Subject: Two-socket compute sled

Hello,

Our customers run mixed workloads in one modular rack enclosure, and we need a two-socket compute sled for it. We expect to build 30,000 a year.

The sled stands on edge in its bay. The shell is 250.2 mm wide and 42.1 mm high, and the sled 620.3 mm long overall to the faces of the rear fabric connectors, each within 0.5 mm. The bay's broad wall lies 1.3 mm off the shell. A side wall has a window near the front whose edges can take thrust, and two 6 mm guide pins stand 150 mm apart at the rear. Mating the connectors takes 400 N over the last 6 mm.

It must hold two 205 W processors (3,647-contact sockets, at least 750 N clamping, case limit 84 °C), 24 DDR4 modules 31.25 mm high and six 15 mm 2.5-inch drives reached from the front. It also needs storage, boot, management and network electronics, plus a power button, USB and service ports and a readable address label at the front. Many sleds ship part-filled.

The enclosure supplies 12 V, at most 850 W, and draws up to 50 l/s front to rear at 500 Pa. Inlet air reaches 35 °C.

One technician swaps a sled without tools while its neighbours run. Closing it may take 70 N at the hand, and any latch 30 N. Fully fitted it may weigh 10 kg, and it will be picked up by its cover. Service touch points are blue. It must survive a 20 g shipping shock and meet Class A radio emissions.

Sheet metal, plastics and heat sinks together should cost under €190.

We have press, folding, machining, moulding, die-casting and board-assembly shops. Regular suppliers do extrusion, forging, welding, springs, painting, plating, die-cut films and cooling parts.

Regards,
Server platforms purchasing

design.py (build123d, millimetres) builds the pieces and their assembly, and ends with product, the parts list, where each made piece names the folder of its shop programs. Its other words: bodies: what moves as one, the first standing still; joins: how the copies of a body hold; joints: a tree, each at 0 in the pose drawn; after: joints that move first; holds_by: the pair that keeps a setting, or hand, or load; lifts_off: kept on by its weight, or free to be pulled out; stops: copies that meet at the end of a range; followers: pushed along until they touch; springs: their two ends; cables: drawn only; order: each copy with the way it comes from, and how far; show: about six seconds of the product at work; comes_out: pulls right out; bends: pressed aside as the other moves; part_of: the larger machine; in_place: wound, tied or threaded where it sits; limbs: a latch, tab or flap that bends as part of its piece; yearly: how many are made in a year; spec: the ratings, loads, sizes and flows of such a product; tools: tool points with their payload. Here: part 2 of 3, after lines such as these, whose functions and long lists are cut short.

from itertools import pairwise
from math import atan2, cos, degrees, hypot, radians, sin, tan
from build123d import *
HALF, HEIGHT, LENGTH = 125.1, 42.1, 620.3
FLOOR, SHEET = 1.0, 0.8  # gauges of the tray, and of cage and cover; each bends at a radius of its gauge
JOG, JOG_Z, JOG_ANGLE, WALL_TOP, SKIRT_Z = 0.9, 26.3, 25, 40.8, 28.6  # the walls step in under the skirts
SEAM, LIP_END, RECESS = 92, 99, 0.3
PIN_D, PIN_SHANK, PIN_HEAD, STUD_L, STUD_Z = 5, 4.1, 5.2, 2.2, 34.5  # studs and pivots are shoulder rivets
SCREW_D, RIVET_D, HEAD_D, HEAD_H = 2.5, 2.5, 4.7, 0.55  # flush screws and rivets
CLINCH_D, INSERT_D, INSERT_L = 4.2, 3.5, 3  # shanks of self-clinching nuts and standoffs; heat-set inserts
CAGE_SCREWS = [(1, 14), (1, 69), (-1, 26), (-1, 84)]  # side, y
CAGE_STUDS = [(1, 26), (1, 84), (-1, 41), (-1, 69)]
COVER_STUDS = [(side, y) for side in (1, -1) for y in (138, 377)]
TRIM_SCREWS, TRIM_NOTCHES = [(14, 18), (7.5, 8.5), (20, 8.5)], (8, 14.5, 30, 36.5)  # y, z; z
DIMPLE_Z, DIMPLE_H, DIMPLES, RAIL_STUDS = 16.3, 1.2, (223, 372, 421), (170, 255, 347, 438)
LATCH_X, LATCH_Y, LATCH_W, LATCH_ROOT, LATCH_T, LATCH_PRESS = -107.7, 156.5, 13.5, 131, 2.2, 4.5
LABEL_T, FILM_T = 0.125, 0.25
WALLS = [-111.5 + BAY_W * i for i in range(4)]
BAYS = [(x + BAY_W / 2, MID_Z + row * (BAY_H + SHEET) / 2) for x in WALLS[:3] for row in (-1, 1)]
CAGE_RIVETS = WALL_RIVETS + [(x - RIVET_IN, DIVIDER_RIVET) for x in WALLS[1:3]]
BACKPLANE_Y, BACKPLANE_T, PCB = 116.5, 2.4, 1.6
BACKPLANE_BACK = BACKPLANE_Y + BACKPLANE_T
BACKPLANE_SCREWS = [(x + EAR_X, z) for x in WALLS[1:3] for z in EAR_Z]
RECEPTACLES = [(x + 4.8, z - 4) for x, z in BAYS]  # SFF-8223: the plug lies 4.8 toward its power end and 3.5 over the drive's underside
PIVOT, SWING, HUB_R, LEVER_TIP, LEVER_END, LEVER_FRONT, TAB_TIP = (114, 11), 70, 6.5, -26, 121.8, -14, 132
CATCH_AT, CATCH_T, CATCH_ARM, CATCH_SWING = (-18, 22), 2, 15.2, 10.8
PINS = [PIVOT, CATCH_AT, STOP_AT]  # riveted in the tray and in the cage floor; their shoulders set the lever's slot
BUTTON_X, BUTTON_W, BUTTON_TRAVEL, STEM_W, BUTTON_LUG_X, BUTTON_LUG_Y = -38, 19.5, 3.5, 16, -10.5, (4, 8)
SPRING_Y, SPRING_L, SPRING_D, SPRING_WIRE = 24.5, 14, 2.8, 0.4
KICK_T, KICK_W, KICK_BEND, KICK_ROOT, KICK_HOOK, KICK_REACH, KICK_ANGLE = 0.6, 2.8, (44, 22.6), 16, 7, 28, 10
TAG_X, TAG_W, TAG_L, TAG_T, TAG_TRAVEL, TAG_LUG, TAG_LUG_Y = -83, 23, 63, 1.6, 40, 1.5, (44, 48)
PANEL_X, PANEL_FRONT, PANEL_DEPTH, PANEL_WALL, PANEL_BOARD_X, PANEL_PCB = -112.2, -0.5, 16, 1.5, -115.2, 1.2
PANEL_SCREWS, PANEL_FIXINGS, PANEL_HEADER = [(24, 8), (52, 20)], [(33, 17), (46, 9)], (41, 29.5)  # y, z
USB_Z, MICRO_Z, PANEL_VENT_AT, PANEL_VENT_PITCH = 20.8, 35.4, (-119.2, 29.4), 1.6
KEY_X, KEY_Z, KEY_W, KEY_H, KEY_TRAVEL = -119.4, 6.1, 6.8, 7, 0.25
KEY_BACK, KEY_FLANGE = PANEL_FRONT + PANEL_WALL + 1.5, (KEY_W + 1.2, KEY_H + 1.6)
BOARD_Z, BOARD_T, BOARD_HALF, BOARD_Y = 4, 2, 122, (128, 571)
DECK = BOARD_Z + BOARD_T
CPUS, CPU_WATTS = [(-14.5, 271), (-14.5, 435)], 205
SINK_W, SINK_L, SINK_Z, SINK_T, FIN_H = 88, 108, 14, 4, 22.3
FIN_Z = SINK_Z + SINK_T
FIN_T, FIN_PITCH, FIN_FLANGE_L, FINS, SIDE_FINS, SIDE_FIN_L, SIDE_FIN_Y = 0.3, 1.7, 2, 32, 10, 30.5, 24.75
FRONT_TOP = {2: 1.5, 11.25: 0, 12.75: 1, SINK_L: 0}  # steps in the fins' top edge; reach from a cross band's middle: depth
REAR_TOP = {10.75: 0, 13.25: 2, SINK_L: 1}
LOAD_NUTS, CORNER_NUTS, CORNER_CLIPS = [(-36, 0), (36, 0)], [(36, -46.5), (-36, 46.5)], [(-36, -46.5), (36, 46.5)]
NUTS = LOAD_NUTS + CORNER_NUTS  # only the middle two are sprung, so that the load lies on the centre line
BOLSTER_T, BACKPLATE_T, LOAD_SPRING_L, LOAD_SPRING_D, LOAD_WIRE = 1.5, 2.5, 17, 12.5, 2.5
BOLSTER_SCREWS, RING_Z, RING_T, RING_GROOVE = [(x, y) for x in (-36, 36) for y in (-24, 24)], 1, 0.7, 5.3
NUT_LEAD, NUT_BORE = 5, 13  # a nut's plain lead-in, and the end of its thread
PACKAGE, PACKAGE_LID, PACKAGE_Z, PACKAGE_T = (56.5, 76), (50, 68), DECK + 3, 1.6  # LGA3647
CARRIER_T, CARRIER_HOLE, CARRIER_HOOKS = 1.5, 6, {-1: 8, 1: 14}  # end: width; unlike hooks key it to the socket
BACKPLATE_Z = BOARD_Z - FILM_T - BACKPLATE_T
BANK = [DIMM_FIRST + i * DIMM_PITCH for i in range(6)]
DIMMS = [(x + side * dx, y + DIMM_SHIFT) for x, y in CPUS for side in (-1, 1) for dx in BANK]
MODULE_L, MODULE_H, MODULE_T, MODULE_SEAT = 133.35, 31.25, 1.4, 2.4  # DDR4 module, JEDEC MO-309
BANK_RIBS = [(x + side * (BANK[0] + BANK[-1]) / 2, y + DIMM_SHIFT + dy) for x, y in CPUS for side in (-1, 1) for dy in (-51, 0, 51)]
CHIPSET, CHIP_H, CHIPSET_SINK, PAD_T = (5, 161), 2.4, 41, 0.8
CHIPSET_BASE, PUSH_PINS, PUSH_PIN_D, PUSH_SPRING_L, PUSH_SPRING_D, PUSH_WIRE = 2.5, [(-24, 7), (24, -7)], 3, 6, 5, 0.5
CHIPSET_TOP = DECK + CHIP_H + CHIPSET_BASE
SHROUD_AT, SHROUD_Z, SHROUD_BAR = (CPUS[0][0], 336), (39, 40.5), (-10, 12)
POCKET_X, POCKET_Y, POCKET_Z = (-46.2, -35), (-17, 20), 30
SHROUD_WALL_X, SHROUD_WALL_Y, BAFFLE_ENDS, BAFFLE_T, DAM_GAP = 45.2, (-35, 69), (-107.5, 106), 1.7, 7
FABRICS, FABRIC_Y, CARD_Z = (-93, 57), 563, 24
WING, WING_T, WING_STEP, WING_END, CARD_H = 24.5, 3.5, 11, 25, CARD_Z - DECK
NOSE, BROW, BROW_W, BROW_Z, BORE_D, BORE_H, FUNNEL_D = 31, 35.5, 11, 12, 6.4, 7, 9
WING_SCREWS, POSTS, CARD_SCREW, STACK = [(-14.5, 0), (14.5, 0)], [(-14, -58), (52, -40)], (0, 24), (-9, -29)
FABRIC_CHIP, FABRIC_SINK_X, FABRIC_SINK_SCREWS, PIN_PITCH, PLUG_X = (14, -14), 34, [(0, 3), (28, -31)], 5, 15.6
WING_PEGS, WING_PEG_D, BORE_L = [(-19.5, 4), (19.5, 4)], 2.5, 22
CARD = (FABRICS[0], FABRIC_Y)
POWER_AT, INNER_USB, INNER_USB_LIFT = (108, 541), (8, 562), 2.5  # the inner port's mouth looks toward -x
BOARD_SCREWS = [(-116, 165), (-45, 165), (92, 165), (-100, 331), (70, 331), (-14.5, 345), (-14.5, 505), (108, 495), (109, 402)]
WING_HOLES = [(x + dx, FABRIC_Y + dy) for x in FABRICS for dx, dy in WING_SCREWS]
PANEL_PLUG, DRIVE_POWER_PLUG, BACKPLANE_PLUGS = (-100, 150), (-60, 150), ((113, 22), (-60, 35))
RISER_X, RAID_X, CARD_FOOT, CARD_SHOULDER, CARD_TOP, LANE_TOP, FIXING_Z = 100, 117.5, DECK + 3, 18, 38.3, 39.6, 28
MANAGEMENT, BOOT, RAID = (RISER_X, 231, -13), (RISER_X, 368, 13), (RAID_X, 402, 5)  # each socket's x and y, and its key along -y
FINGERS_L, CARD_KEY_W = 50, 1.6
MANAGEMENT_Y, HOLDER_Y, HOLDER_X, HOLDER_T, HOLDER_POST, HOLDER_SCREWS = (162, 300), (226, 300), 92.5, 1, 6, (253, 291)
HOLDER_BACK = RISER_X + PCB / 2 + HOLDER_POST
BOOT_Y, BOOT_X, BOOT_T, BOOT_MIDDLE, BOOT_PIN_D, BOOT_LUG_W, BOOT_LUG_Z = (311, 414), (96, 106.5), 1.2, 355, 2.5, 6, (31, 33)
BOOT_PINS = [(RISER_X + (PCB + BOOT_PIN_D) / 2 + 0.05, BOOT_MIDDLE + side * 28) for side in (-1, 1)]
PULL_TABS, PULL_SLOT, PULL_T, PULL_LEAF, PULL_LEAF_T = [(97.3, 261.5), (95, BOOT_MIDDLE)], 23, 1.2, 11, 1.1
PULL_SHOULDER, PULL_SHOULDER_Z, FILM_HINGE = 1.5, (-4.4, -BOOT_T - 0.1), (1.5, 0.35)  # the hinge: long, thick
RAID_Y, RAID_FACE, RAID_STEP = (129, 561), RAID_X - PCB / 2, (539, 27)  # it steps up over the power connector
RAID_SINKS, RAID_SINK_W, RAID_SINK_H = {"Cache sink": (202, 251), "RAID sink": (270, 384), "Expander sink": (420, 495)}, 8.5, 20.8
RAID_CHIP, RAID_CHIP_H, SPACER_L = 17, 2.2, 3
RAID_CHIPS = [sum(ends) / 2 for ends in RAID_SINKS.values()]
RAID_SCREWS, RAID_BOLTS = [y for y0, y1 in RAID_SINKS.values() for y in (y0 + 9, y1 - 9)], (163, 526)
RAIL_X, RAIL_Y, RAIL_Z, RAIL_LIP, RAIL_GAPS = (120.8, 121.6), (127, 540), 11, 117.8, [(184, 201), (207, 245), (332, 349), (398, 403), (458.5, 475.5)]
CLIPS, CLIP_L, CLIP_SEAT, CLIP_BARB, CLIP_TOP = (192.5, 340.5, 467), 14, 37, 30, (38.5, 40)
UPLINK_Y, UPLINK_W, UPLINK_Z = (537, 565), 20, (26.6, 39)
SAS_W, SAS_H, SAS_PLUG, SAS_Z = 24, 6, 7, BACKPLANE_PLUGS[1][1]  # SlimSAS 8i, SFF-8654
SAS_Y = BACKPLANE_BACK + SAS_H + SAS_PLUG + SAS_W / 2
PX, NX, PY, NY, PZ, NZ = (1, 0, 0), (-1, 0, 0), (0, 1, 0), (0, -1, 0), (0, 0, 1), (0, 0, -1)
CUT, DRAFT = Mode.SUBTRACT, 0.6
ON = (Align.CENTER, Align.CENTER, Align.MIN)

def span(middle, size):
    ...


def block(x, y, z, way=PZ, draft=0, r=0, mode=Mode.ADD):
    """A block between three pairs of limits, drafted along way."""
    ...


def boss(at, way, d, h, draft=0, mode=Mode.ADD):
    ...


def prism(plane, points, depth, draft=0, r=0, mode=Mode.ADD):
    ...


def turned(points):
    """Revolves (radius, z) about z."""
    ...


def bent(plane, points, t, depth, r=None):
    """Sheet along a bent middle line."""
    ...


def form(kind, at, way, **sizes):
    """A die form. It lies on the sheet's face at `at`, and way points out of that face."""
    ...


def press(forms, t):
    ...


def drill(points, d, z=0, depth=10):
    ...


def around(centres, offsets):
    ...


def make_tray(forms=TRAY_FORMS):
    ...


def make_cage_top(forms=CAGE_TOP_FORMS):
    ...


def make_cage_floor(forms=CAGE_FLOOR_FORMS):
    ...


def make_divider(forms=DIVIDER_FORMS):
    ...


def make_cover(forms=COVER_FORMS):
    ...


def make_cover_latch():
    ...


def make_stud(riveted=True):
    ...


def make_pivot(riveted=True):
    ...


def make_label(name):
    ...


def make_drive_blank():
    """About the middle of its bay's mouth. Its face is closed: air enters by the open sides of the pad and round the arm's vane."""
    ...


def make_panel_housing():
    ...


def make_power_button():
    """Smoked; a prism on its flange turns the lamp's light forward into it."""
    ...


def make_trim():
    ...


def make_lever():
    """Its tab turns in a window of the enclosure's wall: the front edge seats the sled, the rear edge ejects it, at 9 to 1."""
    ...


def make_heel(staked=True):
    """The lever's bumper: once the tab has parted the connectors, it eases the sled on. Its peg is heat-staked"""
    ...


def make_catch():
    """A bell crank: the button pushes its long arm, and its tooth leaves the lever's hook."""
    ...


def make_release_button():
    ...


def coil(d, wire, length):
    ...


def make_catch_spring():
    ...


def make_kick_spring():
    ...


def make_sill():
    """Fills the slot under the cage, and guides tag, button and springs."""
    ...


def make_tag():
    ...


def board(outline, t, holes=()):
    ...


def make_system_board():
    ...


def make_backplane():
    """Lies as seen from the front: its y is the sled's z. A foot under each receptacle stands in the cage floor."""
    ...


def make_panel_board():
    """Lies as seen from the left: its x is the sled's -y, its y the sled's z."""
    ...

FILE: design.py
def make_fabric_card():
    return board([(-29, -64), (58, -64), (58, -32), (35, -32), (35, 29), (-29, 29)], PCB,
                 [(POSTS + [CARD_SCREW], 3.2), (FABRIC_SINK_SCREWS, 2.7)])


def on_card(socket, y, z=FIXING_Z):
    """An upright card lies as seen from the left, and stands on its fingers at y = 0."""
    return socket[1] - y, z - CARD_FOOT

def edge_card(socket, ends, holes=(), step=()):
    (k0, k1), (x0, x1), (front, rear) = span(socket[2], CARD_KEY_W + 0.6), span(0, FINGERS_L), ends
    low = CARD_SHOULDER - CARD_FOOT
    body = [(front, CARD_SHOULDER), (front, CARD_TOP), (rear, CARD_TOP), *([(rear, step[1]), step, (step[0], CARD_SHOULDER)] if step else [(rear, CARD_SHOULDER)])]
    return board([(x0, low), (x0, 0), (k0, 0), (k0, 7), (k1, 7), (k1, 0), (x1, 0), (x1, low), *[on_card(socket, *p) for p in body]], PCB,
                 [([on_card(socket, y) for y in places], d) for places, d in holes])


def make_management_card():
    return edge_card(MANAGEMENT, MANAGEMENT_Y, [(HOLDER_SCREWS, 3.2)])


def make_boot_card():
    with BuildPart() as p:
        add(edge_card(BOOT, (BOOT_Y[0] + 1, BOOT_Y[1] - 1)))
        for _, y in BOOT_PINS:  # windows for the cover's lugs
            u, v = on_card(BOOT, y, sum(BOOT_LUG_Z) / 2)
            block(span(u, BOOT_LUG_W + 0.8), span(v, BOOT_LUG_Z[1] - BOOT_LUG_Z[0] + 0.5), (0, PCB), r=0.5, mode=CUT)
    return p.part


def make_raid_card():
    return edge_card(RAID, RAID_Y, [([*RAID_SCREWS, *RAID_BOLTS], 2.9)], RAID_STEP)


def make_insulator():
    with BuildPart() as p:
        block(span(0, 2 * BOARD_HALF), (BOARD_Y[0], BOARD_Y[1] - 3), (0, FILM_T), r=3)
        for x, y in BOARD_SCREWS[:1] + WING_HOLES:
            block(span(x, 13), span(y, 13), (0, 1), mode=CUT)
        for x, y in BANK_RIBS:
            block(span(x, BANK[-1] - BANK[0] + 8), span(y, 11), (0, 1), r=3, mode=CUT)
        for x, y in CPUS:
            block(span(x, SINK_W - 2), span(y, SINK_L + 2), (0, 1), r=3, mode=CUT)
        drill(BOARD_SCREWS[1:], 8)
    return p.part


# ---------------------------------------------------------------- cooling

def socket_frame(t, window, hole, screw_hole=3.4):
    with BuildPart() as p:
        block(span(0, SINK_W - 4), span(0, SINK_L), (0, t), r=4)
        block(span(0, window[0]), span(0, window[1]), (0, t), r=1, mode=CUT)
        drill(NUTS, hole)
        if screw_hole:
            drill(BOLSTER_SCREWS, screw_hole)
    return p.part


def make_bolster():
    return socket_frame(BOLSTER_T, (62.6, 82.6), 4.3)


def make_backplate(tapped=True):
    return socket_frame(BACKPLATE_T, (18, 26), 4, 3 if tapped else None)  # it backs the whole socket but for its capacitors


def make_socket_film():
    return socket_frame(FILM_T, (18, 26), 4.3)


def make_sink_base(stock=0):
    with BuildPart() as p:
        block(span(0, SINK_W), span(0, SINK_L), (-stock, SINK_T), r=2)
        drill(NUTS, 6.3, -stock)
        for x, y in CORNER_CLIPS:
            block(span(x, CARRIER_HOLE), span(y, CARRIER_HOLE), (-stock, SINK_T), r=1, mode=CUT)
    return p.part


def make_carrier():
    """Hooks under the processor and snaps through two corners of the sink, so that both go on as one. z = 0 lies under the sink."""
    plate, end, under = (-CARRIER_T, 0), PACKAGE[1] / 2 + 0.1, PACKAGE_Z - SINK_Z - 0.05
    (x, y), over = CORNER_CLIPS[1], SINK_T + 0.1
    tip = y + CARRIER_HOLE / 2 - 0.1
    with BuildPart() as p:
        block(span(0, PACKAGE[0] + 4), span(0, PACKAGE[1] + 8), plate, r=2)
        for side in (-1, 1):
            block((side * (x - 13), side * (x + 2.5)), (side * (y - 9), side * tip), plate)
            block(span(side * x, 4), (side * (tip - 1.3), side * tip), (0, over + 4), PZ, DRAFT)
            prism(Plane.YZ.offset(side * x - 1.75), [(side * (tip + u), over + v) for u, v in ((-0.2, 0), (0.6, 0), (0.6, 0.5), (-0.2, 3))][::side], 3.5)
        block(span(0, PACKAGE_LID[0] + 0.4), span(0, PACKAGE_LID[1] + 0.4), plate, r=3, mode=CUT)
        for side, w in CARRIER_HOOKS.items():
            block(span(0, w + 12), (0, side * end), plate, mode=CUT)
            block(span(0, w), (side * end, side * (end + 1.2)), (under - 1.2, -CARRIER_T), NZ, DRAFT)
            prism(Plane.YZ.offset(0.5 - w / 2), [(side * (end + u), under + v) for u, v in ((0.2, 0), (-0.6, 0), (-0.6, -0.3), (0.2, -1.2))][::side], w - 1)
    return p.part


def make_memory_blank():
    """Stands in an empty slot as a module would, and dams the air there. z = 0 is its lower edge."""
    top = (MODULE_H - 1.5, MODULE_H)
    with BuildPart() as p:
        block(span(0, MODULE_T), span(0, MODULE_L), (0, MODULE_H))
        for way in (PX, NX):
            block((0, way[0] * 2.5), span(0, MODULE_L), top, way, DRAFT)
            block((0, way[0] * 4), span(0, 1.4), (4.2, MODULE_H), way, DRAFT)
        block(span(0, MODULE_T), span(0, 20), (0, 4), mode=CUT)  # clears the slot's key either way round
        for side in (-1, 1):
            block(span(0, MODULE_T), span(side * MODULE_L / 2, 4.2), (14.6, 17.6), mode=CUT)  # the ejector's notch
    return p.part


def fin_top(length, top):
    """The level runs of a fin's top edge: from, to, height. A middle fin has two cross bands, a side fin one."""
    bands = (-SIDE_FIN_Y, SIDE_FIN_Y) if length == SINK_L else (0,)
    steps = [y + way * reach for y in bands for way in (-1, 1) for reach in top]
    runs = pairwise(sorted([*span(0, length), *(y for y in steps if abs(y) < length / 2)]))
    return [(a, b, FIN_H - next(depth for reach, depth in top.items() if min(abs((a + b) / 2 - y) for y in bands) < reach)) for a, b in runs]


def zipper(count, length, top):
    """Fins stacked along x, closed above and below by their flanges; the narrowest notches have none."""
    width, gap = (count - 1) * FIN_PITCH + FIN_T, FIN_PITCH - FIN_T
    edge = [(y, h, y1 - y0 > FIN_FLANGE_L) for y0, y1, h in fin_top(length, top) for y in (y0, y1)][::-1]
    fin, channel = ([(-length / 2, t), (length / 2, t), *[(y, h - t * flanged) for y, h, flanged in edge]] for t in (0, FIN_T))
    with BuildPart() as p:
        prism(Plane.YZ.offset(-width / 2), fin, width)
        passage = prism(Plane.YZ.offset(-gap / 2), channel, gap, mode=Mode.PRIVATE)
        with GridLocations(FIN_PITCH, 1, count - 1, 1):
            add(passage, mode=CUT)
    return p.part


def make_fin_stack():
    return zipper(FINS, SINK_L, FRONT_TOP)

def make_rear_fin_stack():
    return zipper(FINS, SINK_L, REAR_TOP)


def make_side_fins():
    return zipper(SIDE_FINS, SIDE_FIN_L, FRONT_TOP)


def make_rear_side_fins():
    return zipper(SIDE_FINS, SIDE_FIN_L, REAR_TOP)


def make_load_spring():
    return coil(LOAD_SPRING_D, LOAD_WIRE, LOAD_SPRING_L)


def make_chipset_sink():
    with BuildPart() as p:
        with BuildSketch(Plane.XZ):
            Rectangle(2 * PUSH_PINS[1][0] + 7, CHIPSET_BASE, align=(Align.CENTER, Align.MIN))
            with GridLocations(4.95, 1, 9, 1):
                Rectangle(1.4, 17, align=(Align.CENTER, Align.MIN))
        extrude(amount=CHIPSET_SINK / 2, both=True)
        drill(PUSH_PINS, PUSH_PIN_D + 0.3)
    return p.part


def make_pin_spring():
    return coil(PUSH_SPRING_D, PUSH_WIRE, PUSH_SPRING_L)


def make_raid_sink(name):
    """z = 0 lies on the card, and y along it. Its outer fins reach down round the chip; the middle one takes the screws."""
    (y0, y1), edge = RAID_SINKS[name], RAID_SINK_H / 2
    with BuildPart() as p:
        block((-edge, edge), (y0, y1), (SPACER_L, SPACER_L + 1.6))
        block(span(0, 5.4), (y0, y1), (SPACER_L, RAID_SINK_W))
        for side in (-1, 1):
            block((side * (edge - 1.2), side * edge), (y0, y1), (0.4, RAID_SINK_W))
            block(span(side * 6, 1.2), (y0, y1), (SPACER_L, RAID_SINK_W))
        drill([(0, y) for y in RAID_SCREWS if y0 < y < y1], SCREW_D)
    return p.part


def make_fabric_sink(drilled=True):
    x, t, under = FABRIC_SINK_X, 3, CHIP_H + PAD_T
    outline = [(-8, -54), (x + 11, -54), (x + 11, -33), (x, -33), (x, 25), (8, 25), (8, 16), (-8, 16), (-8, 25), (-25, 25), (-25, -5), (-11, -5), (-11, -51)]
    grid = [(-23 + PIN_PITCH * i, -52 + PIN_PITCH * j) for i in range(14) for j in range(16)]
    with BuildPart() as p:
        prism(Plane.XY, outline, t, 2, 1)
        base = p.faces().sort_by(Axis.Z)[-1]
        pins = [(x, y) for x, y in grid if all(base.is_inside((x + dx, y + dy, t)) for dx in (-1.4, 1.4) for dy in (-1.4, 1.4))
                and all(hypot(x - u, y - v) > 5.4 for u, v in FABRIC_SINK_SCREWS)]
        with BuildSketch(Plane.XY.offset(t)):
            with Locations(*pins):
                Rectangle(2.6, 2.6)
        extrude(amount=6.5, taper=3)
        for at in FABRIC_SINK_SCREWS:
            boss((*at, 0), NZ, 5, under, 3)
        for foot in (-23, x - 2):
            block(span(foot, 2.6), (21.5, 24.1), (-under, 0), NZ, 3)
        if drilled:
            drill(FABRIC_SINK_SCREWS, 2.5, -under)
    return p.part


def make_shroud():
    """About the processors' line. It drops between the sinks; its walls lead the air from one to the other, and its baffles shut the left lane and reach to the cards in the right one.
    Its dams throttle the memory banks, whose air passes under them."""
    under, bar, (y0, y1) = SHROUD_Z[0], BANK[-1] + 5, SHROUD_BAR
    half = [(bar, y0), (bar, y1), (46.2, y1), (46.2, 58), (27.5, 58), (27.5, 44)]
    with BuildPart() as p:
        prism(Plane.XY.offset(under), half + [(-x, y) for x, y in half[::-1]], SHROUD_Z[1] - under, r=1)
        for side, end in zip((-1, 1), BAFFLE_ENDS):
            block(span(side * SHROUD_WALL_X, 1.9), SHROUD_WALL_Y, (DECK, under), NZ, 0.5)
            block((side * (BANK[-1] + 2), end), span(0, BAFFLE_T), (DECK + 0.5, under), NZ, 0.5)
            block((side * SHROUD_WALL_X, side * bar), span(0, BAFFLE_T), (DECK + DAM_GAP, under), NZ, 0.5)
            block((side * BANK[-1], end), span(0, 5), SHROUD_Z)
        fillet(p.edges().filter_by(Axis.X).filter_by_position(Axis.Y, -BAFFLE_T, BAFFLE_T).filter_by_position(Axis.Z, *span(under, 0.1)), 0.8)  # the dams' roots
        block(POCKET_X, POCKET_Y, SHROUD_Z, r=2)  # finger pocket, to lift it by
        block(POCKET_X, POCKET_Y, (POCKET_Z, under), NZ, 1, 2)
        block((POCKET_X[0] + 1.8, POCKET_X[1] - 1.5), (POCKET_Y[0] + 1.5, POCKET_Y[1] - 1.5), (POCKET_Z + 1.5, SHROUD_Z[1]), NZ, 1, 1, CUT)
    return p.part


# ---------------------------------------------------------------- rear and side


def make_guide_bracket(drilled=True):
    """Takes a guide pin of the enclosure and carries a fabric card. z = 0 lies on the board; behind the board's edge its wings step down."""
    (ax, ay), (bx, by), edge = *POSTS, BOARD_Y[1] - FABRIC_Y + 0.5
    half = [(WING - 7, -5), (WING, 3), (WING, WING_STEP)]
    with BuildPart() as p:
        prism(Plane.XY, half + [(-x, y) for x, y in half[::-1]], WING_T, 2, 1)
        for way in (PZ, NZ):
            block((-WING, WING), (edge, WING_END), (0, way[2]), way, 2, 1)
        block(span(0, 15), (WING_STEP - 1, NOSE - 0.4), (0, CARD_H), PZ, 1, 1.5)
        prism(Plane.YZ.offset(-BROW_W / 2), [(NOSE - 2, 0), (NOSE - 0.2, 0), (NOSE, BROW_Z), (NOSE - 2, BROW_Z)], BROW_W)
        block(span(0, BROW_W), (NOSE - 2, BROW), (BROW_Z, CARD_H), PZ, 1.5)  # the brow keys the sled to its bay
        prism(Plane.YZ.offset(-BROW_W), [(BROW, CARD_H - 2), (BROW, CARD_H), (BROW - 3, CARD_H)], 2 * BROW_W, mode=CUT)
        block(span(0, 10.6), (WING_STEP + 1.4, NOSE - 3), (-1, CARD_H - 5), PZ, 2, 1, CUT)  # the pin bears in both end walls
        block(span(0, 9.4), (WING_STEP + 2, CARD_SCREW[1] - 4), (CARD_H - 5, CARD_H - 2), PZ, 2, 1, CUT)
        for x, y in (((0.5, 3), (ay - 1.25, -4)), ((ax, 3), span(ay, 2.5)), ((0.5, bx), span(by, 2.5)),
                     ((0.5, 36.25), span(-16, 2.5)), (span(35, 2.5), (by, -14.75))):
            block(x, y, (0, WING_T), PZ, 2)
        for x, y in POSTS:
            boss((x, y, 0), PZ, 7, CARD_H, 1.5)
            boss((x, y, 0), PZ, 4.2, 11, 2, CUT)
        for x, y in WING_PEGS:
            boss((x, y, 0), NZ, WING_PEG_D, BOARD_T - 0.2, 1)
        for x, y in WING_SCREWS:
            boss((x, y, 0), PZ, 3.6, WING_T, 1.5, CUT)
        if drilled:
            drill(POSTS + [CARD_SCREW], 3, 10.5)
            boss((0, NOSE, BORE_H), NY, BORE_D, BORE_L, mode=CUT)
            boss((0, NOSE + 1, BORE_H), NY, FUNNEL_D + 2, 2.5, 45, CUT)
    return p.part


RAIL_FORMS = [form("emboss", (RAIL_X[0], y, FIXING_Z), NX, d=6.5, h=round(RAIL_X[0] - RAID_X - PCB / 2, 2), hole=2.9) for y in (*RAID_SCREWS, *RAID_BOLTS)]


def make_raid_rail(forms=RAIL_FORMS):
    """The RAID card's spine. Its slots drop over the four studs in the wall, and its dimples bear the card."""
    x, z = sum(RAIL_X) / 2, LANE_TOP - SHEET / 2
    with BuildPart() as p:
        bent(Plane.XZ.offset(-RAIL_Y[0]), [(x, RAIL_Z), (x, z), (RAIL_LIP, z)], SHEET, RAIL_Y[0] - RAIL_Y[1])
        for y in RAIL_GAPS:
            block((RAIL_LIP, HALF), y, (CLIP_SEAT, HEIGHT), mode=CUT)
        press(forms, SHEET)
        with BuildSketch(Plane.YZ.offset(RAIL_X[0])):
            for y in RAIL_STUDS:
                with Locations((y, DIMPLE_Z)):
                    low = RAIL_Z - DIMPLE_Z
                    Polygon((-4, low), (4, low), (2.5, low + 2.5), (2.5, 2.4), (-2.5, 2.4), (-2.5, low + 2.5), align=None)
            with Locations(*[(y, CLIP_BARB) for y in CLIPS]):
                RectangleRounded(4, 3.2, 0.4, align=(Align.CENTER, Align.MAX))
        extrude(amount=SHEET, mode=CUT)
    return p.part


def make_rail_stud(riveted=True):
    """z = 0 lies in a dimple of the wall, outside. Its head keeps the rail to the wall"""
    r, head, neck = RIVET_D / 2, 2.2, RAIL_X[0] - 0.3 - HALF + DIMPLE_H
    spare = RECESS * (head / r) ** 2  # the length of shank that makes the outer head
    tail = [(0, RECESS), (head, RECESS), (head, 0), (r, 0)] if riveted else [(0, spare), (r, spare)]
    with BuildPart() as p:
        turned(tail + [(r, -FLOOR), (2, -FLOOR), (2, neck), (3.25, neck), (3.25, neck - 1.2), (0, neck - 1.2)])
    return p.part


def rail_clip(tip):
    """Sits astride the rail, in a gap of its lip; the inner leg snaps into a window."""
    (x0, x1), low = (RAIL_X[0] - 0.1, RAIL_X[1] + 0.1), CLIP_BARB - 3.5
    with BuildPart() as p:
        for way in (PY, NY):
            block((tip, x1 + 1.1), (0, way[1] * CLIP_L / 2), CLIP_TOP, way, DRAFT)
        block((x0 - 1.1, x1 + 1.1), span(0, 5.6), (low, CLIP_TOP[0] + 0.5))
        block((x0, x1), span(0, 5.6), (low, CLIP_SEAT), mode=CUT)
        prism(Plane.XZ.offset(-1.5), [(x0, CLIP_BARB - 0.1), (x0, CLIP_BARB - 2.8), (x0 + 0.6, CLIP_BARB - 0.7), (x0 + 0.6, CLIP_BARB - 0.1)], 3)
    return p.part


def make_rail_tab():
    """Two of these lift the RAID card out."""
    return rail_clip(RAID_FACE - 2)


def make_card_clip():
    """Reaches across and keeps the management card down."""
    return rail_clip(HOLDER_X - 1)


HOLDER_FORMS = [form("emboss", (RISER_X - 2, 282, LANE_TOP), PZ, d=3, h=0.8)]  # the cover bears here


def make_card_holder(forms=HOLDER_FORMS):
    """Guards the management card's rear half and takes its pull tab."""
    x, z, (y0, y1) = HOLDER_BACK - HOLDER_T / 2, LANE_TOP - HOLDER_T / 2, HOLDER_Y
    with BuildPart() as p:
        bent(Plane.XZ.offset(-y0), [(x, FIXING_Z - 6.5), (x, z), (HOLDER_X, z)], HOLDER_T, y0 - y1)
        prism(Plane.XY.offset(CARD_TOP), [(HOLDER_X, y0), (RISER_X + 2, y0), (RISER_X - 1, y0 + 4), (RISER_X - 1, y0 + 14), (HOLDER_X, y0 + 14)], 2, mode=CUT)
        press(forms, HOLDER_T)
        block(span(PULL_TABS[0][0], PULL_T + 0.1), span(PULL_TABS[0][1], PULL_SLOT), (CARD_TOP, HEIGHT), mode=CUT)
        drill([(RISER_X - 2, y1 - 6)], 3, CARD_TOP)
        for y in HOLDER_SCREWS:
            boss((HOLDER_BACK, y, FIXING_Z), NX, CLINCH_D, HOLDER_T, mode=CUT)
    return p.part


def make_boot_cover():
    """Two lugs pass through the boot card, and a pin behind the card locks each."""
    (x0, x1), (y0, y1), face, under = BOOT_X, BOOT_Y, RISER_X - PCB / 2, LANE_TOP - BOOT_T
    notches = [(x, BOOT_MIDDLE + side * 17.5 + v) for side in (-1, 1) for x, v in ((x1, -7), (RISER_X, -3), (RISER_X, 3), (x1, 7))]
    bulge = [(x, BOOT_MIDDLE + v) for x, v in ((x0, 28), (x0 - 3.5, 23), (x0 - 3.5, -23), (x0, -28))]
    with BuildPart() as p:
        prism(Plane.XY.offset(under), [(x0, y0), (x1, y0), *notches, (x1, y1), (x0, y1), *bulge], BOOT_T, r=1)
        block((face - 1.6, face), (y0 + 1, y1 - 1), (CARD_SHOULDER + 1, under), NZ, 0.5)
        for x, y in BOOT_PINS:
            block((face - 0.5, x + 3.2), span(y, BOOT_LUG_W), BOOT_LUG_Z)
        drill(BOOT_PINS, BOOT_PIN_D + 0.1, BOOT_LUG_Z[0])
        block(span(PULL_TABS[1][0], PULL_T + 0.1), span(PULL_TABS[1][1], PULL_SLOT), (under, HEIGHT), mode=CUT)
    return p.part


def make_pull_tab():
    """z = 0 lies on a holder. Its leaf folds up at a film hinge, to be pulled; it goes through the holder's slot from below, and its shoulders bear there."""
    leaf, (land, film) = span(0, PULL_LEAF), FILM_HINGE
    with BuildPart() as p:
        block(span(0, PULL_T), span(0, PULL_SLOT - 0.2), (PULL_SHOULDER_Z[1], PULL_LEAF_T))
        block(span(0, PULL_T), span(0, PULL_SLOT + 2 * PULL_SHOULDER), PULL_SHOULDER_Z, NZ, DRAFT)
        block((-7.5, -PULL_T / 2), leaf, (0, PULL_LEAF_T))
        block((-PULL_T / 2 - land, -PULL_T / 2), leaf, (0, PULL_LEAF_T - film), mode=CUT)
    return p.part


# ---------------------------------------------------------------- bought parts

def screw(d, length, head_d, head_h, countersunk=False):
    with BuildPart() as p:
        head = [(0, 0), (head_d / 2, 0), (head_d / 2 - head_h, -head_h), (d / 2, -head_h)] if countersunk else \
               [(0, head_h), (head_d / 2 - 0.6, head_h), (head_d / 2, head_h - 0.6), (head_d / 2, 0), (d / 2, 0)]
        turned(head + [(d / 2, 0.3 - length), (d / 2 - 0.3, -length), (0, -length)])
        for x, y in ((0.8 * d, 0.5), (0.5, 0.8 * d)):  # cross recess
            block(span(0, x), span(0, y), span(head[0][1], 1.6), mode=CUT)
    return p.part


def rivet(grip, countersunk):
    r, tail = RIVET_D / 2, 0.3 if countersunk else 2
    with BuildPart() as p:
        head = [(1, 0), (HEAD_D / 2, 0), (HEAD_D / 2 - HEAD_H, -HEAD_H), (r, -HEAD_H)] if countersunk else [(1, RECESS), (2.2, RECESS), (2.2, 0), (r, 0)]
        turned(head + [(r, -grip), (2, -grip), (2, -grip - tail), (1, -grip - tail)])
    return p.part


def sleeve(d, bore, length):
    return coil(d, (d - bore) / 2, length)


def insert():
    with BuildPart() as p:
        turned([(SCREW_D / 2, 0), (INSERT_D / 2, 0), (INSERT_D / 2, -INSERT_L), (SCREW_D / 2, -INSERT_L)])
    return p.part


def clinch_nut(bore, shank):
    with BuildPart() as p:
        turned([(bore / 2, -shank), (CLINCH_D / 2, -shank), (CLINCH_D / 2, 0), (3.15, 0), (3.15, 1.5), (bore / 2, 1.5)])
    return p.part


def sink_nut(head, height):
    """Its lead-in slips over the stud, so that the sink is seated before a thread starts.
    It bottoms on the bolster; its step stands just clear of the sink, which a knock can then not lift."""
    step, top = (FIN_Z + z - DECK - BOLSTER_T for z in (0.5, height))
    with BuildPart() as p:
        groove = [(3, RING_Z), (RING_GROOVE / 2, RING_Z), (RING_GROOVE / 2, RING_Z + RING_T + 0.05), (3, RING_Z + RING_T + 0.05)]
        bore = [(0, NUT_BORE), (2, NUT_BORE), (2, NUT_LEAD), (2.1, NUT_LEAD), (2.1, 0)]
        turned([(3, 0), *groove, (3, step), (3.6, step), (3.6, top), (head / 2, top), (head / 2, top + 3), (0, top + 3), *bore])
        with BuildSketch(Plane.XY.offset(top + 3)):
            RegularPolygon(2.8, 6)
        extrude(amount=-2.5, mode=CUT)
    return p.part


def push_pin(d, grip, head, shoulder=0):
    """z = 0 lies under its head; its split tip has a barb on each side. A shoulder guides a spring and keeps a knock from lifting the sink."""
    with BuildPart() as p:
        turned([(0, 1.2), (head / 2 - 0.4, 1.2), (head / 2, 0.8), (head / 2, 0), (d / 2, 0), (d / 2, -grip - 1), (d / 2 - 0.5, -grip - 2.2), (0, -grip - 2.2)])
        prism(Plane.YZ.offset(-0.6), [(-d / 2 - 0.5, -grip), (0.7 - d / 2, -grip - 2), (d / 2 - 0.7, -grip - 2), (d / 2 + 0.5, -grip)], 1.2)
        block(span(0, d), span(0, 1), (-grip - 2.2, 3 - grip), mode=CUT)
        if shoulder:
            boss((0, 0, 0), NZ, d + 0.9, shoulder)
    return p.part


def hex_nut():
    with BuildPart() as p:  # ISO 4032 M2.5
        with BuildSketch():
            RegularPolygon(2.5, 6, major_radius=False)
            Circle(SCREW_D / 2, mode=CUT)
        extrude(amount=2)
    return p.part


def nut_ring():
    """Keeps a nut and its spring on the sink."""
    with BuildPart() as p:
        add(sleeve(8, RING_GROOVE, RING_T))
        block(span(0, RING_GROOVE - 0.6), (0, 5), (0, RING_T), mode=CUT)
    return p.part


def housing(x, y, h, pockets=()):
    """A connector's or chip's body on z = 0."""
    with BuildPart() as p:
        block(span(0, x), span(0, y), (0, h))
        for px, py, depth in pockets:
            block(span(0, px), span(0, py), (h - depth, h), mode=CUT)
    return p.part


def processor():
    with BuildPart() as p:  # LGA3647 package
        block(span(0, PACKAGE[0]), span(0, PACKAGE[1]), (0, PACKAGE_T))
        block(span(0, PACKAGE_LID[0]), span(0, PACKAGE_LID[1]), (PACKAGE_T, SINK_Z - PACKAGE_Z), r=3)
    return p.part


def processor_socket():
    with BuildPart() as p:
        add(housing(62, 82, 4.5, [(PACKAGE[0] + 0.3, PACKAGE[1] + 0.3, 1.5)]))
        for side, w in CARRIER_HOOKS.items():
            block(span(0, w + 1), (side * 37, side * 41), (1.4, 4.5), mode=CUT)
    return p.part


def edge_socket(key):
    with BuildPart() as p:
        add(housing(6.2, FINGERS_L + 6, 11, [(PCB + 0.1, FINGERS_L + 0.2, 8)]))
        block(span(0, PCB + 0.1), span(-key, CARD_KEY_W), (3, 9))
    return p.part


def memory_slot():
    with BuildPart() as p:  # DDR4, JEDEC SO-017
        block(span(0, 6.4), span(0, 140), (0, 6))
        for side in (-1, 1):
            block(span(0, 6.4), (side * 64, side * 70), (6, 15))
        block(span(0, MODULE_T + 0.2), span(0, MODULE_L + 0.45), (MODULE_SEAT, 15), mode=CUT)
    return p.part


def ejector():
    with BuildPart() as p:
        prism(Plane.YZ.offset(-3), [(70, 1), (72.5, 1), (73.5, 16), (73.5, 20), (67, 20), (66.1, 19), (66.1, 17.1), (67, 17.1), (67, 15), (70, 15)], 6)
    return p.part


def usb_shell(w, h, depth, wall, r):
    """Its mouth at y = 0 looks toward -y."""
    with BuildPart() as p:
        block(span(0, w + 2 * wall), (0, depth), (0, h + 2 * wall), PY, r=r + wall)
        block(span(0, w), (0, depth * 0.65), (wall, h + wall), PY, r=r, mode=CUT)
    return p.part


def usb_tongue():
    with BuildPart() as p:
        block(span(0, 11.1), (0.3, 14 * 0.65), (3.1, 4.95))
    return p.part


def inner_usb_shell():
    """Raised, so that a stick lies over the board; two fingers in its roof grip the stick."""
    with BuildPart() as p:
        add(Pos(0, 0, INNER_USB_LIFT) * usb_shell(12.5, 5.1, 16, 0.35, 0.2))
        for side in (-1, 1):
            block((side * 6.25, side * 6.6), (11.5, 16), (0, INNER_USB_LIFT + 1))
            for x, y in ((span(side * 3.4 - 1.3, 0.5), (1.5, 8)), (span(side * 3.4 + 1.3, 0.5), (1.5, 8)), (span(side * 3.4, 3), (1.5, 2))):
                block(x, y, span(INNER_USB_LIFT + 5.6, 1), mode=CUT)
    return p.part


def inner_usb_body():
    with BuildPart() as p:
        block(span(0, 12.4), (7, 16), (0, INNER_USB_LIFT))
        block(span(0, 12.4), (16, 17), (0, INNER_USB_LIFT + 5.4))
        block(span(0, 11.1), (0.3, 16), (INNER_USB_LIFT + 3.1, INNER_USB_LIFT + 4.95))
    return p.part


def uplink_contacts():
    """Four staggered rows of shields, each round a pair."""
    face, x, z = UPLINK_Y[1], RAID_FACE - UPLINK_W / 2, sum(UPLINK_Z) / 2
    with BuildPart() as p:
        block(span(x, UPLINK_W - 1), (face - 4, face - 3.5), span(z, 10))
        with BuildSketch(Plane.XZ.offset(3.5 - face)):
            with Locations(*[(x + (i - 1.5) * 4.4 + (-0.5, 0.5)[j % 2], z + (j - 1.5) * 2.4) for i in range(4) for j in range(4)]):
                Rectangle(3.8, 1.7)
                with Locations((0, 0.4)):
                    Rectangle(2.8, 1.5, mode=CUT)
        extrude(amount=-3.4)
    return p.part

def uplink():
    """The RAID card's orthogonal connector to the enclosure's storage fabric."""
    with BuildPart() as p:
        block((RAID_FACE - UPLINK_W, RAID_FACE), UPLINK_Y, UPLINK_Z)
        block(span(RAID_FACE - UPLINK_W / 2, UPLINK_W - 1), span(UPLINK_Y[1], 2), span(sum(UPLINK_Z) / 2, 10.4), mode=CUT)
        add(uplink_contacts(), mode=CUT)
    return p.part


def sas_plug():
    with BuildPart() as p:
        block(span(0, SAS_W - 2), span(0, 1.6), (SAS_H - 4, SAS_H))
        block(span(0, SAS_W), span(0, 5.6), (SAS_H, SAS_H + SAS_PLUG))
        block(span(0, 5), (2.8, 3.6), (SAS_H + 1, SAS_H + SAS_PLUG))  # latch
    return p.part


def sas_cable():
    """A flat band from the RAID card, folded once toward the backplane."""
    (x0, x1), (y0, y1) = span(BACKPLANE_PLUGS[1][0], SAS_W), span(SAS_Y, SAS_W)
    end = RAID_FACE - SAS_H - SAS_PLUG
    with BuildPart() as p:
        prism(Plane.XY.offset(SAS_Z), [(x0, y0), (end, y0), (end, y1), (x1, y1)], 1.2)
        prism(Plane.XY.offset(SAS_Z), [(x0, y0), (x1, y0), (x1, y1)], -1.2)
    return p.part


def power_connector():
    """The earth blade makes first, then 12 V, and last the signal pins, one of which lets the sled switch on."""
    with BuildPart() as p:
        block(span(0, 22), (0, 30), (0, 20))
        block(span(0, 18), (21, 30), (1.5, 18.5), NY, 5, mode=CUT)
        for x, tip in ((-5.5, 27), (0, 29), (5.5, 27)):
            block(span(x, 1.2), (20, tip), (4, 12))
        with BuildSketch(Plane.XZ.offset(-21)):
            with Locations((0, 15.3)):
                with GridLocations(2, 1.6, 6, 3):
                    Rectangle(0.6, 0.6)
        extrude(amount=-3.5)
    return p.part


def fabric_plug():
    """Hangs under the card's rear edge: six staggered wafers in a ribbed nose, with two keys underneath."""
    tip = LENGTH + LEVER_FRONT - FABRIC_Y
    with BuildPart() as p:
        block(span(0, 15), (15, 29.2), (-13, 0))
        block(span(0, 15), (29.2, tip), (-14.5, 0.6))
        for x in (-7, -1.3, 0.9, 7):
            block(span(x, 1), (29.2, tip), (0.6, 1.5))
        for x in (-4.6, 3, 5):
            block(span(x, 0.6), (30.5, tip - 1.5), (0.1, 0.6), mode=CUT)
        for x in (-3.4, 3.4):
            block(span(x, 2), (33, tip), (-15.6, -14.5))
        with BuildSketch(Plane.XZ.offset(-tip)):
            with Locations(*[((i - 2.5) * 2.4, -2.4 - 4.3 * j - 1.4 * (i % 2)) for i in range(6) for j in range(3)]):
                Rectangle(1.4, 3.5)
        extrude(amount=3, mode=CUT)
    return p.part


def stack_contacts():
    """Eleven rows of contacts on the floor of a mezzanine socket."""
    with BuildPart() as p:
        block(span(0, 1), span(0, 38), (0, 0.3))
        with BuildSketch():
            with GridLocations(1, 3.6, 1, 11):
                Rectangle(11, 2.2)
        extrude(amount=1)
    return p.part


def captive_screw():
    with BuildPart() as p:
        turned([(0, -6.4), (1.5, -6.4), (1.5, 0), (3.7, 0), (3.7, 9.5), (2.5, 10.5), (0, 10.5)])
    return p.part


def at(x=0, y=0, z=0, way=None, along=None):
    return Location(Plane((x, y, z), x_dir=along, z_dir=way)) if way else Location((x, y, z))


def on_side(side, y, z, inset=0):
    return at(side * (HALF - inset), y, z, (side, 0, 0), PY)


def upright(socket):
    return at(socket[0] + PCB / 2, socket[1], CARD_FOOT, NX, NY)


def on_raid(y, z=FIXING_Z, lift=0):
    return at(RAID_FACE - lift, y, z, NX, PZ)


PANEL_BOARD = at(PANEL_BOARD_X + PANEL_PCB, 0, 0, NX, NY)
BACKPLANE = at(0, BACKPLANE_BACK, 0, NY, PX)

if __name__ == "__main__":
    stud, pivot, divider, blank = make_stud(), make_pivot(), make_divider(), make_drive_blank()
    side_screw, board_screw = screw(SCREW_D, 4, HEAD_D, HEAD_H, True), screw(3, 5, 5.6, 2.4)
    long_screw, panel_screw, sink_screw = screw(3, 8, 5.6, 2.4), screw(2.5, 8, 4.5, 1.4), screw(2.5, 6, 5, 2.1)
    flush_rivet, flat_rivet, standoff = rivet(2 * SHEET, True), rivet(SHEET + LATCH_T, False), sleeve(CLINCH_D, 3, BOARD_Z)
    bolster, backplate, base, side_fins, rear_side_fins = make_bolster(), make_backplate(), make_sink_base(), make_side_fins(), make_rear_side_fins()
    load_spring, nut, corner_nut, socket_stud = make_load_spring(), sink_nut(12.4, LOAD_SPRING_L), sink_nut(9, 4), Cylinder(2, 16, align=ON)
    socket, cpu, slot, lever_end, raid_chip = processor_socket(), processor(), memory_slot(), ejector(), housing(RAID_CHIP, RAID_CHIP, RAID_CHIP_H)
    receptacle, sas_socket = housing(42, 5.5, 8, [(34, 1.6, 5)]), housing(SAS_W + 2, 6.4, SAS_H, [(SAS_W - 1.9, 1.7, 4)])
    stack_socket, carrier, memory_blank, ring = housing(15, 44, 10, [(11.2, 40.2, 4)]), make_carrier(), make_memory_blank(), nut_ring()
    bracket, plug, rating, rail_stud, pull_tab = make_guide_bracket(), fabric_plug(), make_label("Rating label"), make_rail_stud(), make_pull_tab()
    sink_pin = push_pin(PUSH_PIN_D, CHIPSET_TOP + PUSH_SPRING_L - BOARD_Z, 5.5, PUSH_SPRING_L - 0.4)
    pad_places = [at(*CARD, CARD_Z + PCB + CHIP_H) * at(*FABRIC_CHIP), *[on_raid(y, lift=RAID_CHIP_H) for y in RAID_CHIPS]]
    front_usb, inner_usb = at(PANEL_BOARD_X, 0, USB_Z, NX, PZ), at(*INNER_USB, DECK, PZ, NY)
    sas_places = [at(RAID_FACE, SAS_Y, SAS_Z, NX, NY), at(BACKPLANE_PLUGS[1][0], BACKPLANE_BACK, SAS_Z, PY, NX)]
    rail_screws = [at(RAID_X + PCB / 2 + SHEET, y, FIXING_Z, PX, PY) for y in (*RAID_SCREWS, *RAID_BOLTS)]
    ends = [[at(x, y, DECK, PZ, way) for i, (x, y) in enumerate(DIMMS) if i % 2 == odd for way in (PX, NX)] for odd in (0, 1)]
    side_places = [(i * (FINS + SIDE_FINS) * FIN_PITCH / 2, j * SIDE_FIN_Y) for i in (-1, 1) for j in (-1, 1)]
    assembly = Compound(children=[
        at() * make_tray(),  # Tray-1
        *[at(x, y) * standoff for x, y in BOARD_SCREWS + WING_HOLES],  # Standoff
        *[at(x, y, 0, NZ, PX) * pivot for x, y in PINS],  # Pivot
        at() * make_lever(),  # Lever-1
        at() * make_heel(),  # Heel-1
        at(*CATCH_AT, FLOOR + 0.1) * make_catch(),  # Catch-1
        at(BUTTON_X) * make_release_button(),  # Release button-1
        at(BUTTON_X, SPRING_Y, FLOOR + SPRING_D / 2, PY, PX) * make_catch_spring(),  # Catch spring-1
        at(*KICK_BEND, FLOOR + 0.1) * make_kick_spring(),  # Kick spring-1
        at(TAG_X, 0, FLOOR + 0.15) * make_tag(),  # Tag-1
        at() * make_sill(),  # Sill-1
        at() * make_trim(),  # Trim-1
        *[on_side(1, y, z, FLOOR) * insert() for y, z in TRIM_SCREWS],  # Insert
        *[on_side(1, y, z) * side_screw for y, z in TRIM_SCREWS],  # Trim screw
        *[on_side(-1, y, z) * screw(SCREW_D, 6, HEAD_D, HEAD_H, True) for y, z in PANEL_FIXINGS],  # Housing screw
        at() * make_panel_housing(),  # Panel housing-1
        at(KEY_X, 0, KEY_Z) * make_power_button(),  # Power button-1
        PANEL_BOARD * make_panel_board(),  # Panel board-1
        *[at(PANEL_BOARD_X + PANEL_PCB, y, z, PX, PY) * panel_screw for y, z in PANEL_SCREWS],  # Panel screw
        front_usb * usb_shell(12.5, 5.1, 14, 0.35, 0.2),  # USB socket-1
        front_usb * usb_tongue(),  # USB tongue-1
        inner_usb * (inner_usb_shell() - inner_usb_body()),  # Inner USB socket-1
        inner_usb * inner_usb_body(),  # Inner USB body-1
        at(PANEL_BOARD_X, 0, MICRO_Z, NX, PZ) * usb_shell(6.9, 1.85, 6, 0.35, 0.5),  # Service socket-1
        at(PANEL_BOARD_X - 3.9, KEY_BACK + 5.3, KEY_Z, NY, PX) * housing(7.8, 7.4, 4, [(3.6, 3.6, 1 + KEY_TRAVEL)]),  # Switch-1
        at(PANEL_BOARD_X - 3.9, KEY_BACK + 2.3, KEY_Z, NY, PX) * housing(3.5, 3.5, 2.3),  # Switch plunger-1
        at() * make_cage_floor(),  # Cage floor-1
        *[at(x) * divider for x in WALLS[1:3]],  # Divider
        at() * make_cage_top(),  # Cage top-1
        *[at(x, y, HEIGHT) * flush_rivet for x, y in CAGE_RIVETS],  # Cage rivet
        *[on_side(side, y, STUD_Z) * stud for side, y in CAGE_STUDS + COVER_STUDS],  # Stud
        *[on_side(side, y, STUD_Z) * side_screw for side, y in CAGE_SCREWS],  # Cage screw
        *[at(side * (HALF - JOG - FLOOR), y, STUD_Z, (-side, 0, 0), PY) * clinch_nut(SCREW_D, 0.9) for side, y in CAGE_SCREWS],  # Cage nut
        *[at(x, BACKPLANE_Y - SHEET, z, NY, PX) * clinch_nut(3, 0.75) for x, z in BACKPLANE_SCREWS],  # Backplane nut
        BACKPLANE * make_backplane(),  # Backplane-1
        *[BACKPLANE * at(x, z, BACKPLANE_T) * receptacle for x, z in RECEPTACLES],  # Drive receptacle
        *[at(x, BACKPLANE_BACK, z, PY, PX) * board_screw for x, z in BACKPLANE_SCREWS],  # Backplane screw
        *[at(x, 0, z) * blank for x, z in BAYS],  # Drive blank
        at(z=FLOOR) * make_insulator(),  # Insulator-1
        at(z=BOARD_Z) * make_system_board(),  # System board-1
        *[at(x, y, DECK) * board_screw for x, y in BOARD_SCREWS],  # Board screw
        *[at(x, y, DECK) * slot for x, y in DIMMS],  # Memory slot
        *[place * lever_end for place in ends[0]],  # Black ejector
        *[place * lever_end for place in ends[1]],  # White ejector
        *[at(x, y, DECK + MODULE_SEAT) * memory_blank for x, y in DIMMS],  # Memory blank
        *[at(x, y, DECK) * socket for x, y in CPUS],  # Processor socket
        *[at(x, y, PACKAGE_Z) * cpu for x, y in CPUS],  # Processor
        *[at(x, y, SINK_Z) * carrier for x, y in CPUS],  # Carrier
        *[at(x, y, BACKPLATE_Z) * backplate for x, y in CPUS],  # Backplate
        *[at(x, y, BOARD_Z - FILM_T) * make_socket_film() for x, y in CPUS],  # Socket film
        *[at(x, y, BACKPLATE_Z) * socket_stud for x, y in around(CPUS, NUTS)],  # Socket stud
        *[at(x, y, DECK) * bolster for x, y in CPUS],  # Bolster
        *[at(x, y, DECK + BOLSTER_T) * screw(3, 6, 5.6, 2.4) for x, y in around(CPUS, BOLSTER_SCREWS)],  # Bolster screw
        *[at(x, y, SINK_Z) * base for x, y in CPUS],  # Sink base
        at(*CPUS[0], FIN_Z) * make_fin_stack(),  # Fin stack-1
        at(*CPUS[1], FIN_Z) * make_rear_fin_stack(),  # Rear fin stack-1
        *[at(x, y, FIN_Z) * side_fins for x, y in around(CPUS[:1], side_places)],  # Side fins
        *[at(x, y, FIN_Z) * rear_side_fins for x, y in around(CPUS[1:], side_places)],  # Rear side fins
        *[at(x, y, FIN_Z) * load_spring for x, y in around(CPUS, LOAD_NUTS)],  # Load spring
        *[at(x, y, DECK + BOLSTER_T) * nut for x, y in around(CPUS, LOAD_NUTS)],  # Sink nut
        *[at(x, y, DECK + BOLSTER_T) * corner_nut for x, y in around(CPUS, CORNER_NUTS)],  # Corner nut
        *[at(x, y, DECK + BOLSTER_T + RING_Z) * ring for x, y in around(CPUS, NUTS)],  # Nut ring
        at(*CHIPSET, DECK) * housing(34, 28, CHIP_H),  # Chipset-1
        at(*CHIPSET, DECK + CHIP_H) * make_chipset_sink(),  # Chipset sink-1
        *[at(x, y, CHIPSET_TOP) * make_pin_spring() for x, y in around([CHIPSET], PUSH_PINS)],  # Pin spring
        *[at(x, y, CHIPSET_TOP + PUSH_SPRING_L) * sink_pin for x, y in around([CHIPSET], PUSH_PINS)],  # Push pin
        at(*SHROUD_AT) * make_shroud(),  # Shroud-1
        at(*POWER_AT, DECK) * power_connector(),  # Power connector-1
        *[at(x + STACK[0], FABRIC_Y + STACK[1], DECK) * stack_socket for x in FABRICS],  # Fabric socket
        *[at(x + STACK[0], FABRIC_Y + STACK[1], DECK + 6) * stack_contacts() for x in FABRICS],  # Fabric contacts
        *[at(x, FABRIC_Y, DECK) * bracket for x in FABRICS],  # Guide bracket
        *[at(x, y, DECK + WING_T) * long_screw for x, y in WING_HOLES],  # Bracket screw
        at(*CARD, CARD_Z) * make_fabric_card(),  # Fabric card-1
        at(*CARD, CARD_Z) * at(*STACK, 0, NZ, PX) * housing(11, 40, CARD_H - 7),  # Stacking plug-1
        *[at(*CARD, CARD_Z) * at(side * PLUG_X) * plug for side in (-1, 1)],  # Fabric connector
        at(*CARD, CARD_Z + PCB) * at(*FABRIC_CHIP) * housing(25, 25, CHIP_H),  # Network chip-1
        at(*CARD, CARD_Z + PCB + CHIP_H + PAD_T) * make_fabric_sink(),  # Fabric sink-1
        *[at(x, y, CARD_Z, NZ, PX) * sink_screw for x, y in around([CARD], FABRIC_SINK_SCREWS)],  # Sink screw
        *[at(x, y, CARD_Z + PCB) * captive_screw() for x, y in around([CARD], [CARD_SCREW, *POSTS])],  # Captive screw
        at(*MANAGEMENT[:2], DECK) * edge_socket(MANAGEMENT[2]),  # Card socket-1
        at(*BOOT[:2], DECK) * edge_socket(BOOT[2]),  # Storage socket-1
        at(*RAID[:2], DECK) * edge_socket(RAID[2]),  # RAID socket-1
        upright(MANAGEMENT) * make_management_card(),  # Management card-1
        at() * make_card_holder(),  # Card holder-1
        *[at(HOLDER_BACK, y, FIXING_Z, NX, PY) * sleeve(CLINCH_D, 3, HOLDER_POST) for y in HOLDER_SCREWS],  # Holder post

        *[at(RISER_X - PCB / 2, y, FIXING_Z, NX, PY) * board_screw for y in HOLDER_SCREWS],  # Holder screw
        at(*PULL_TABS[0], LANE_TOP) * pull_tab,  # Pull tab-1
        upright(BOOT) * make_boot_card(),  # Boot card-1
        at() * make_boot_cover(),  # Boot cover-1
        *[at(x, y, LANE_TOP) * push_pin(BOOT_PIN_D, LANE_TOP - BOOT_LUG_Z[0], 5) for x, y in BOOT_PINS],  # Boot pin
        at(*PULL_TABS[1], LANE_TOP) * pull_tab,  # Boot tab-1
        upright(RAID) * make_raid_card(),  # RAID card-1
        at() * make_raid_rail(),  # RAID rail-1
        on_raid(RAID_CHIPS[0]) * raid_chip,  # Cache chip-1
        on_raid(RAID_CHIPS[1]) * raid_chip,  # RAID chip-1
        on_raid(RAID_CHIPS[2]) * raid_chip,  # Expander chip-1
        *[place * housing(RAID_CHIP, RAID_CHIP, PAD_T) for place in pad_places],  # Thermal pad
        on_raid(0) * make_raid_sink("Cache sink"),  # Cache sink-1
        on_raid(0) * make_raid_sink("RAID sink"),  # RAID sink-1
        on_raid(0) * make_raid_sink("Expander sink"),  # Expander sink-1
        *[on_raid(y) * sleeve(5, 2.7, SPACER_L) for y in RAID_SCREWS],  # Spacer
        *[place * screw(SCREW_D, 10, 5, 2.1) for place in rail_screws[:-2]],  # Rail screw
        *[place * sink_screw for place in rail_screws[-2:]],  # Rail bolt
        *[on_raid(y) * hex_nut() for y in RAID_BOLTS],  # Rail nut
        at() * uplink(),  # Storage connector-1
        at() * uplink_contacts(),  # Storage contacts-1
        *[place * sas_socket for place in sas_places],  # SAS socket
        *[place * sas_plug() for place in sas_places],  # SAS plug
        at() * sas_cable(),  # SAS cable-1
        *[on_side(1, y, DIMPLE_Z, DIMPLE_H) * rail_stud for y in RAIL_STUDS],  # Rail stud
        at(y=CLIPS[0]) * make_card_clip(),  # Card clip-1
        *[at(y=y) * make_rail_tab() for y in CLIPS[1:]],  # Rail tab
        at() * make_cover(),  # Cover-1
        at() * make_cover_latch(),  # Cover latch-1
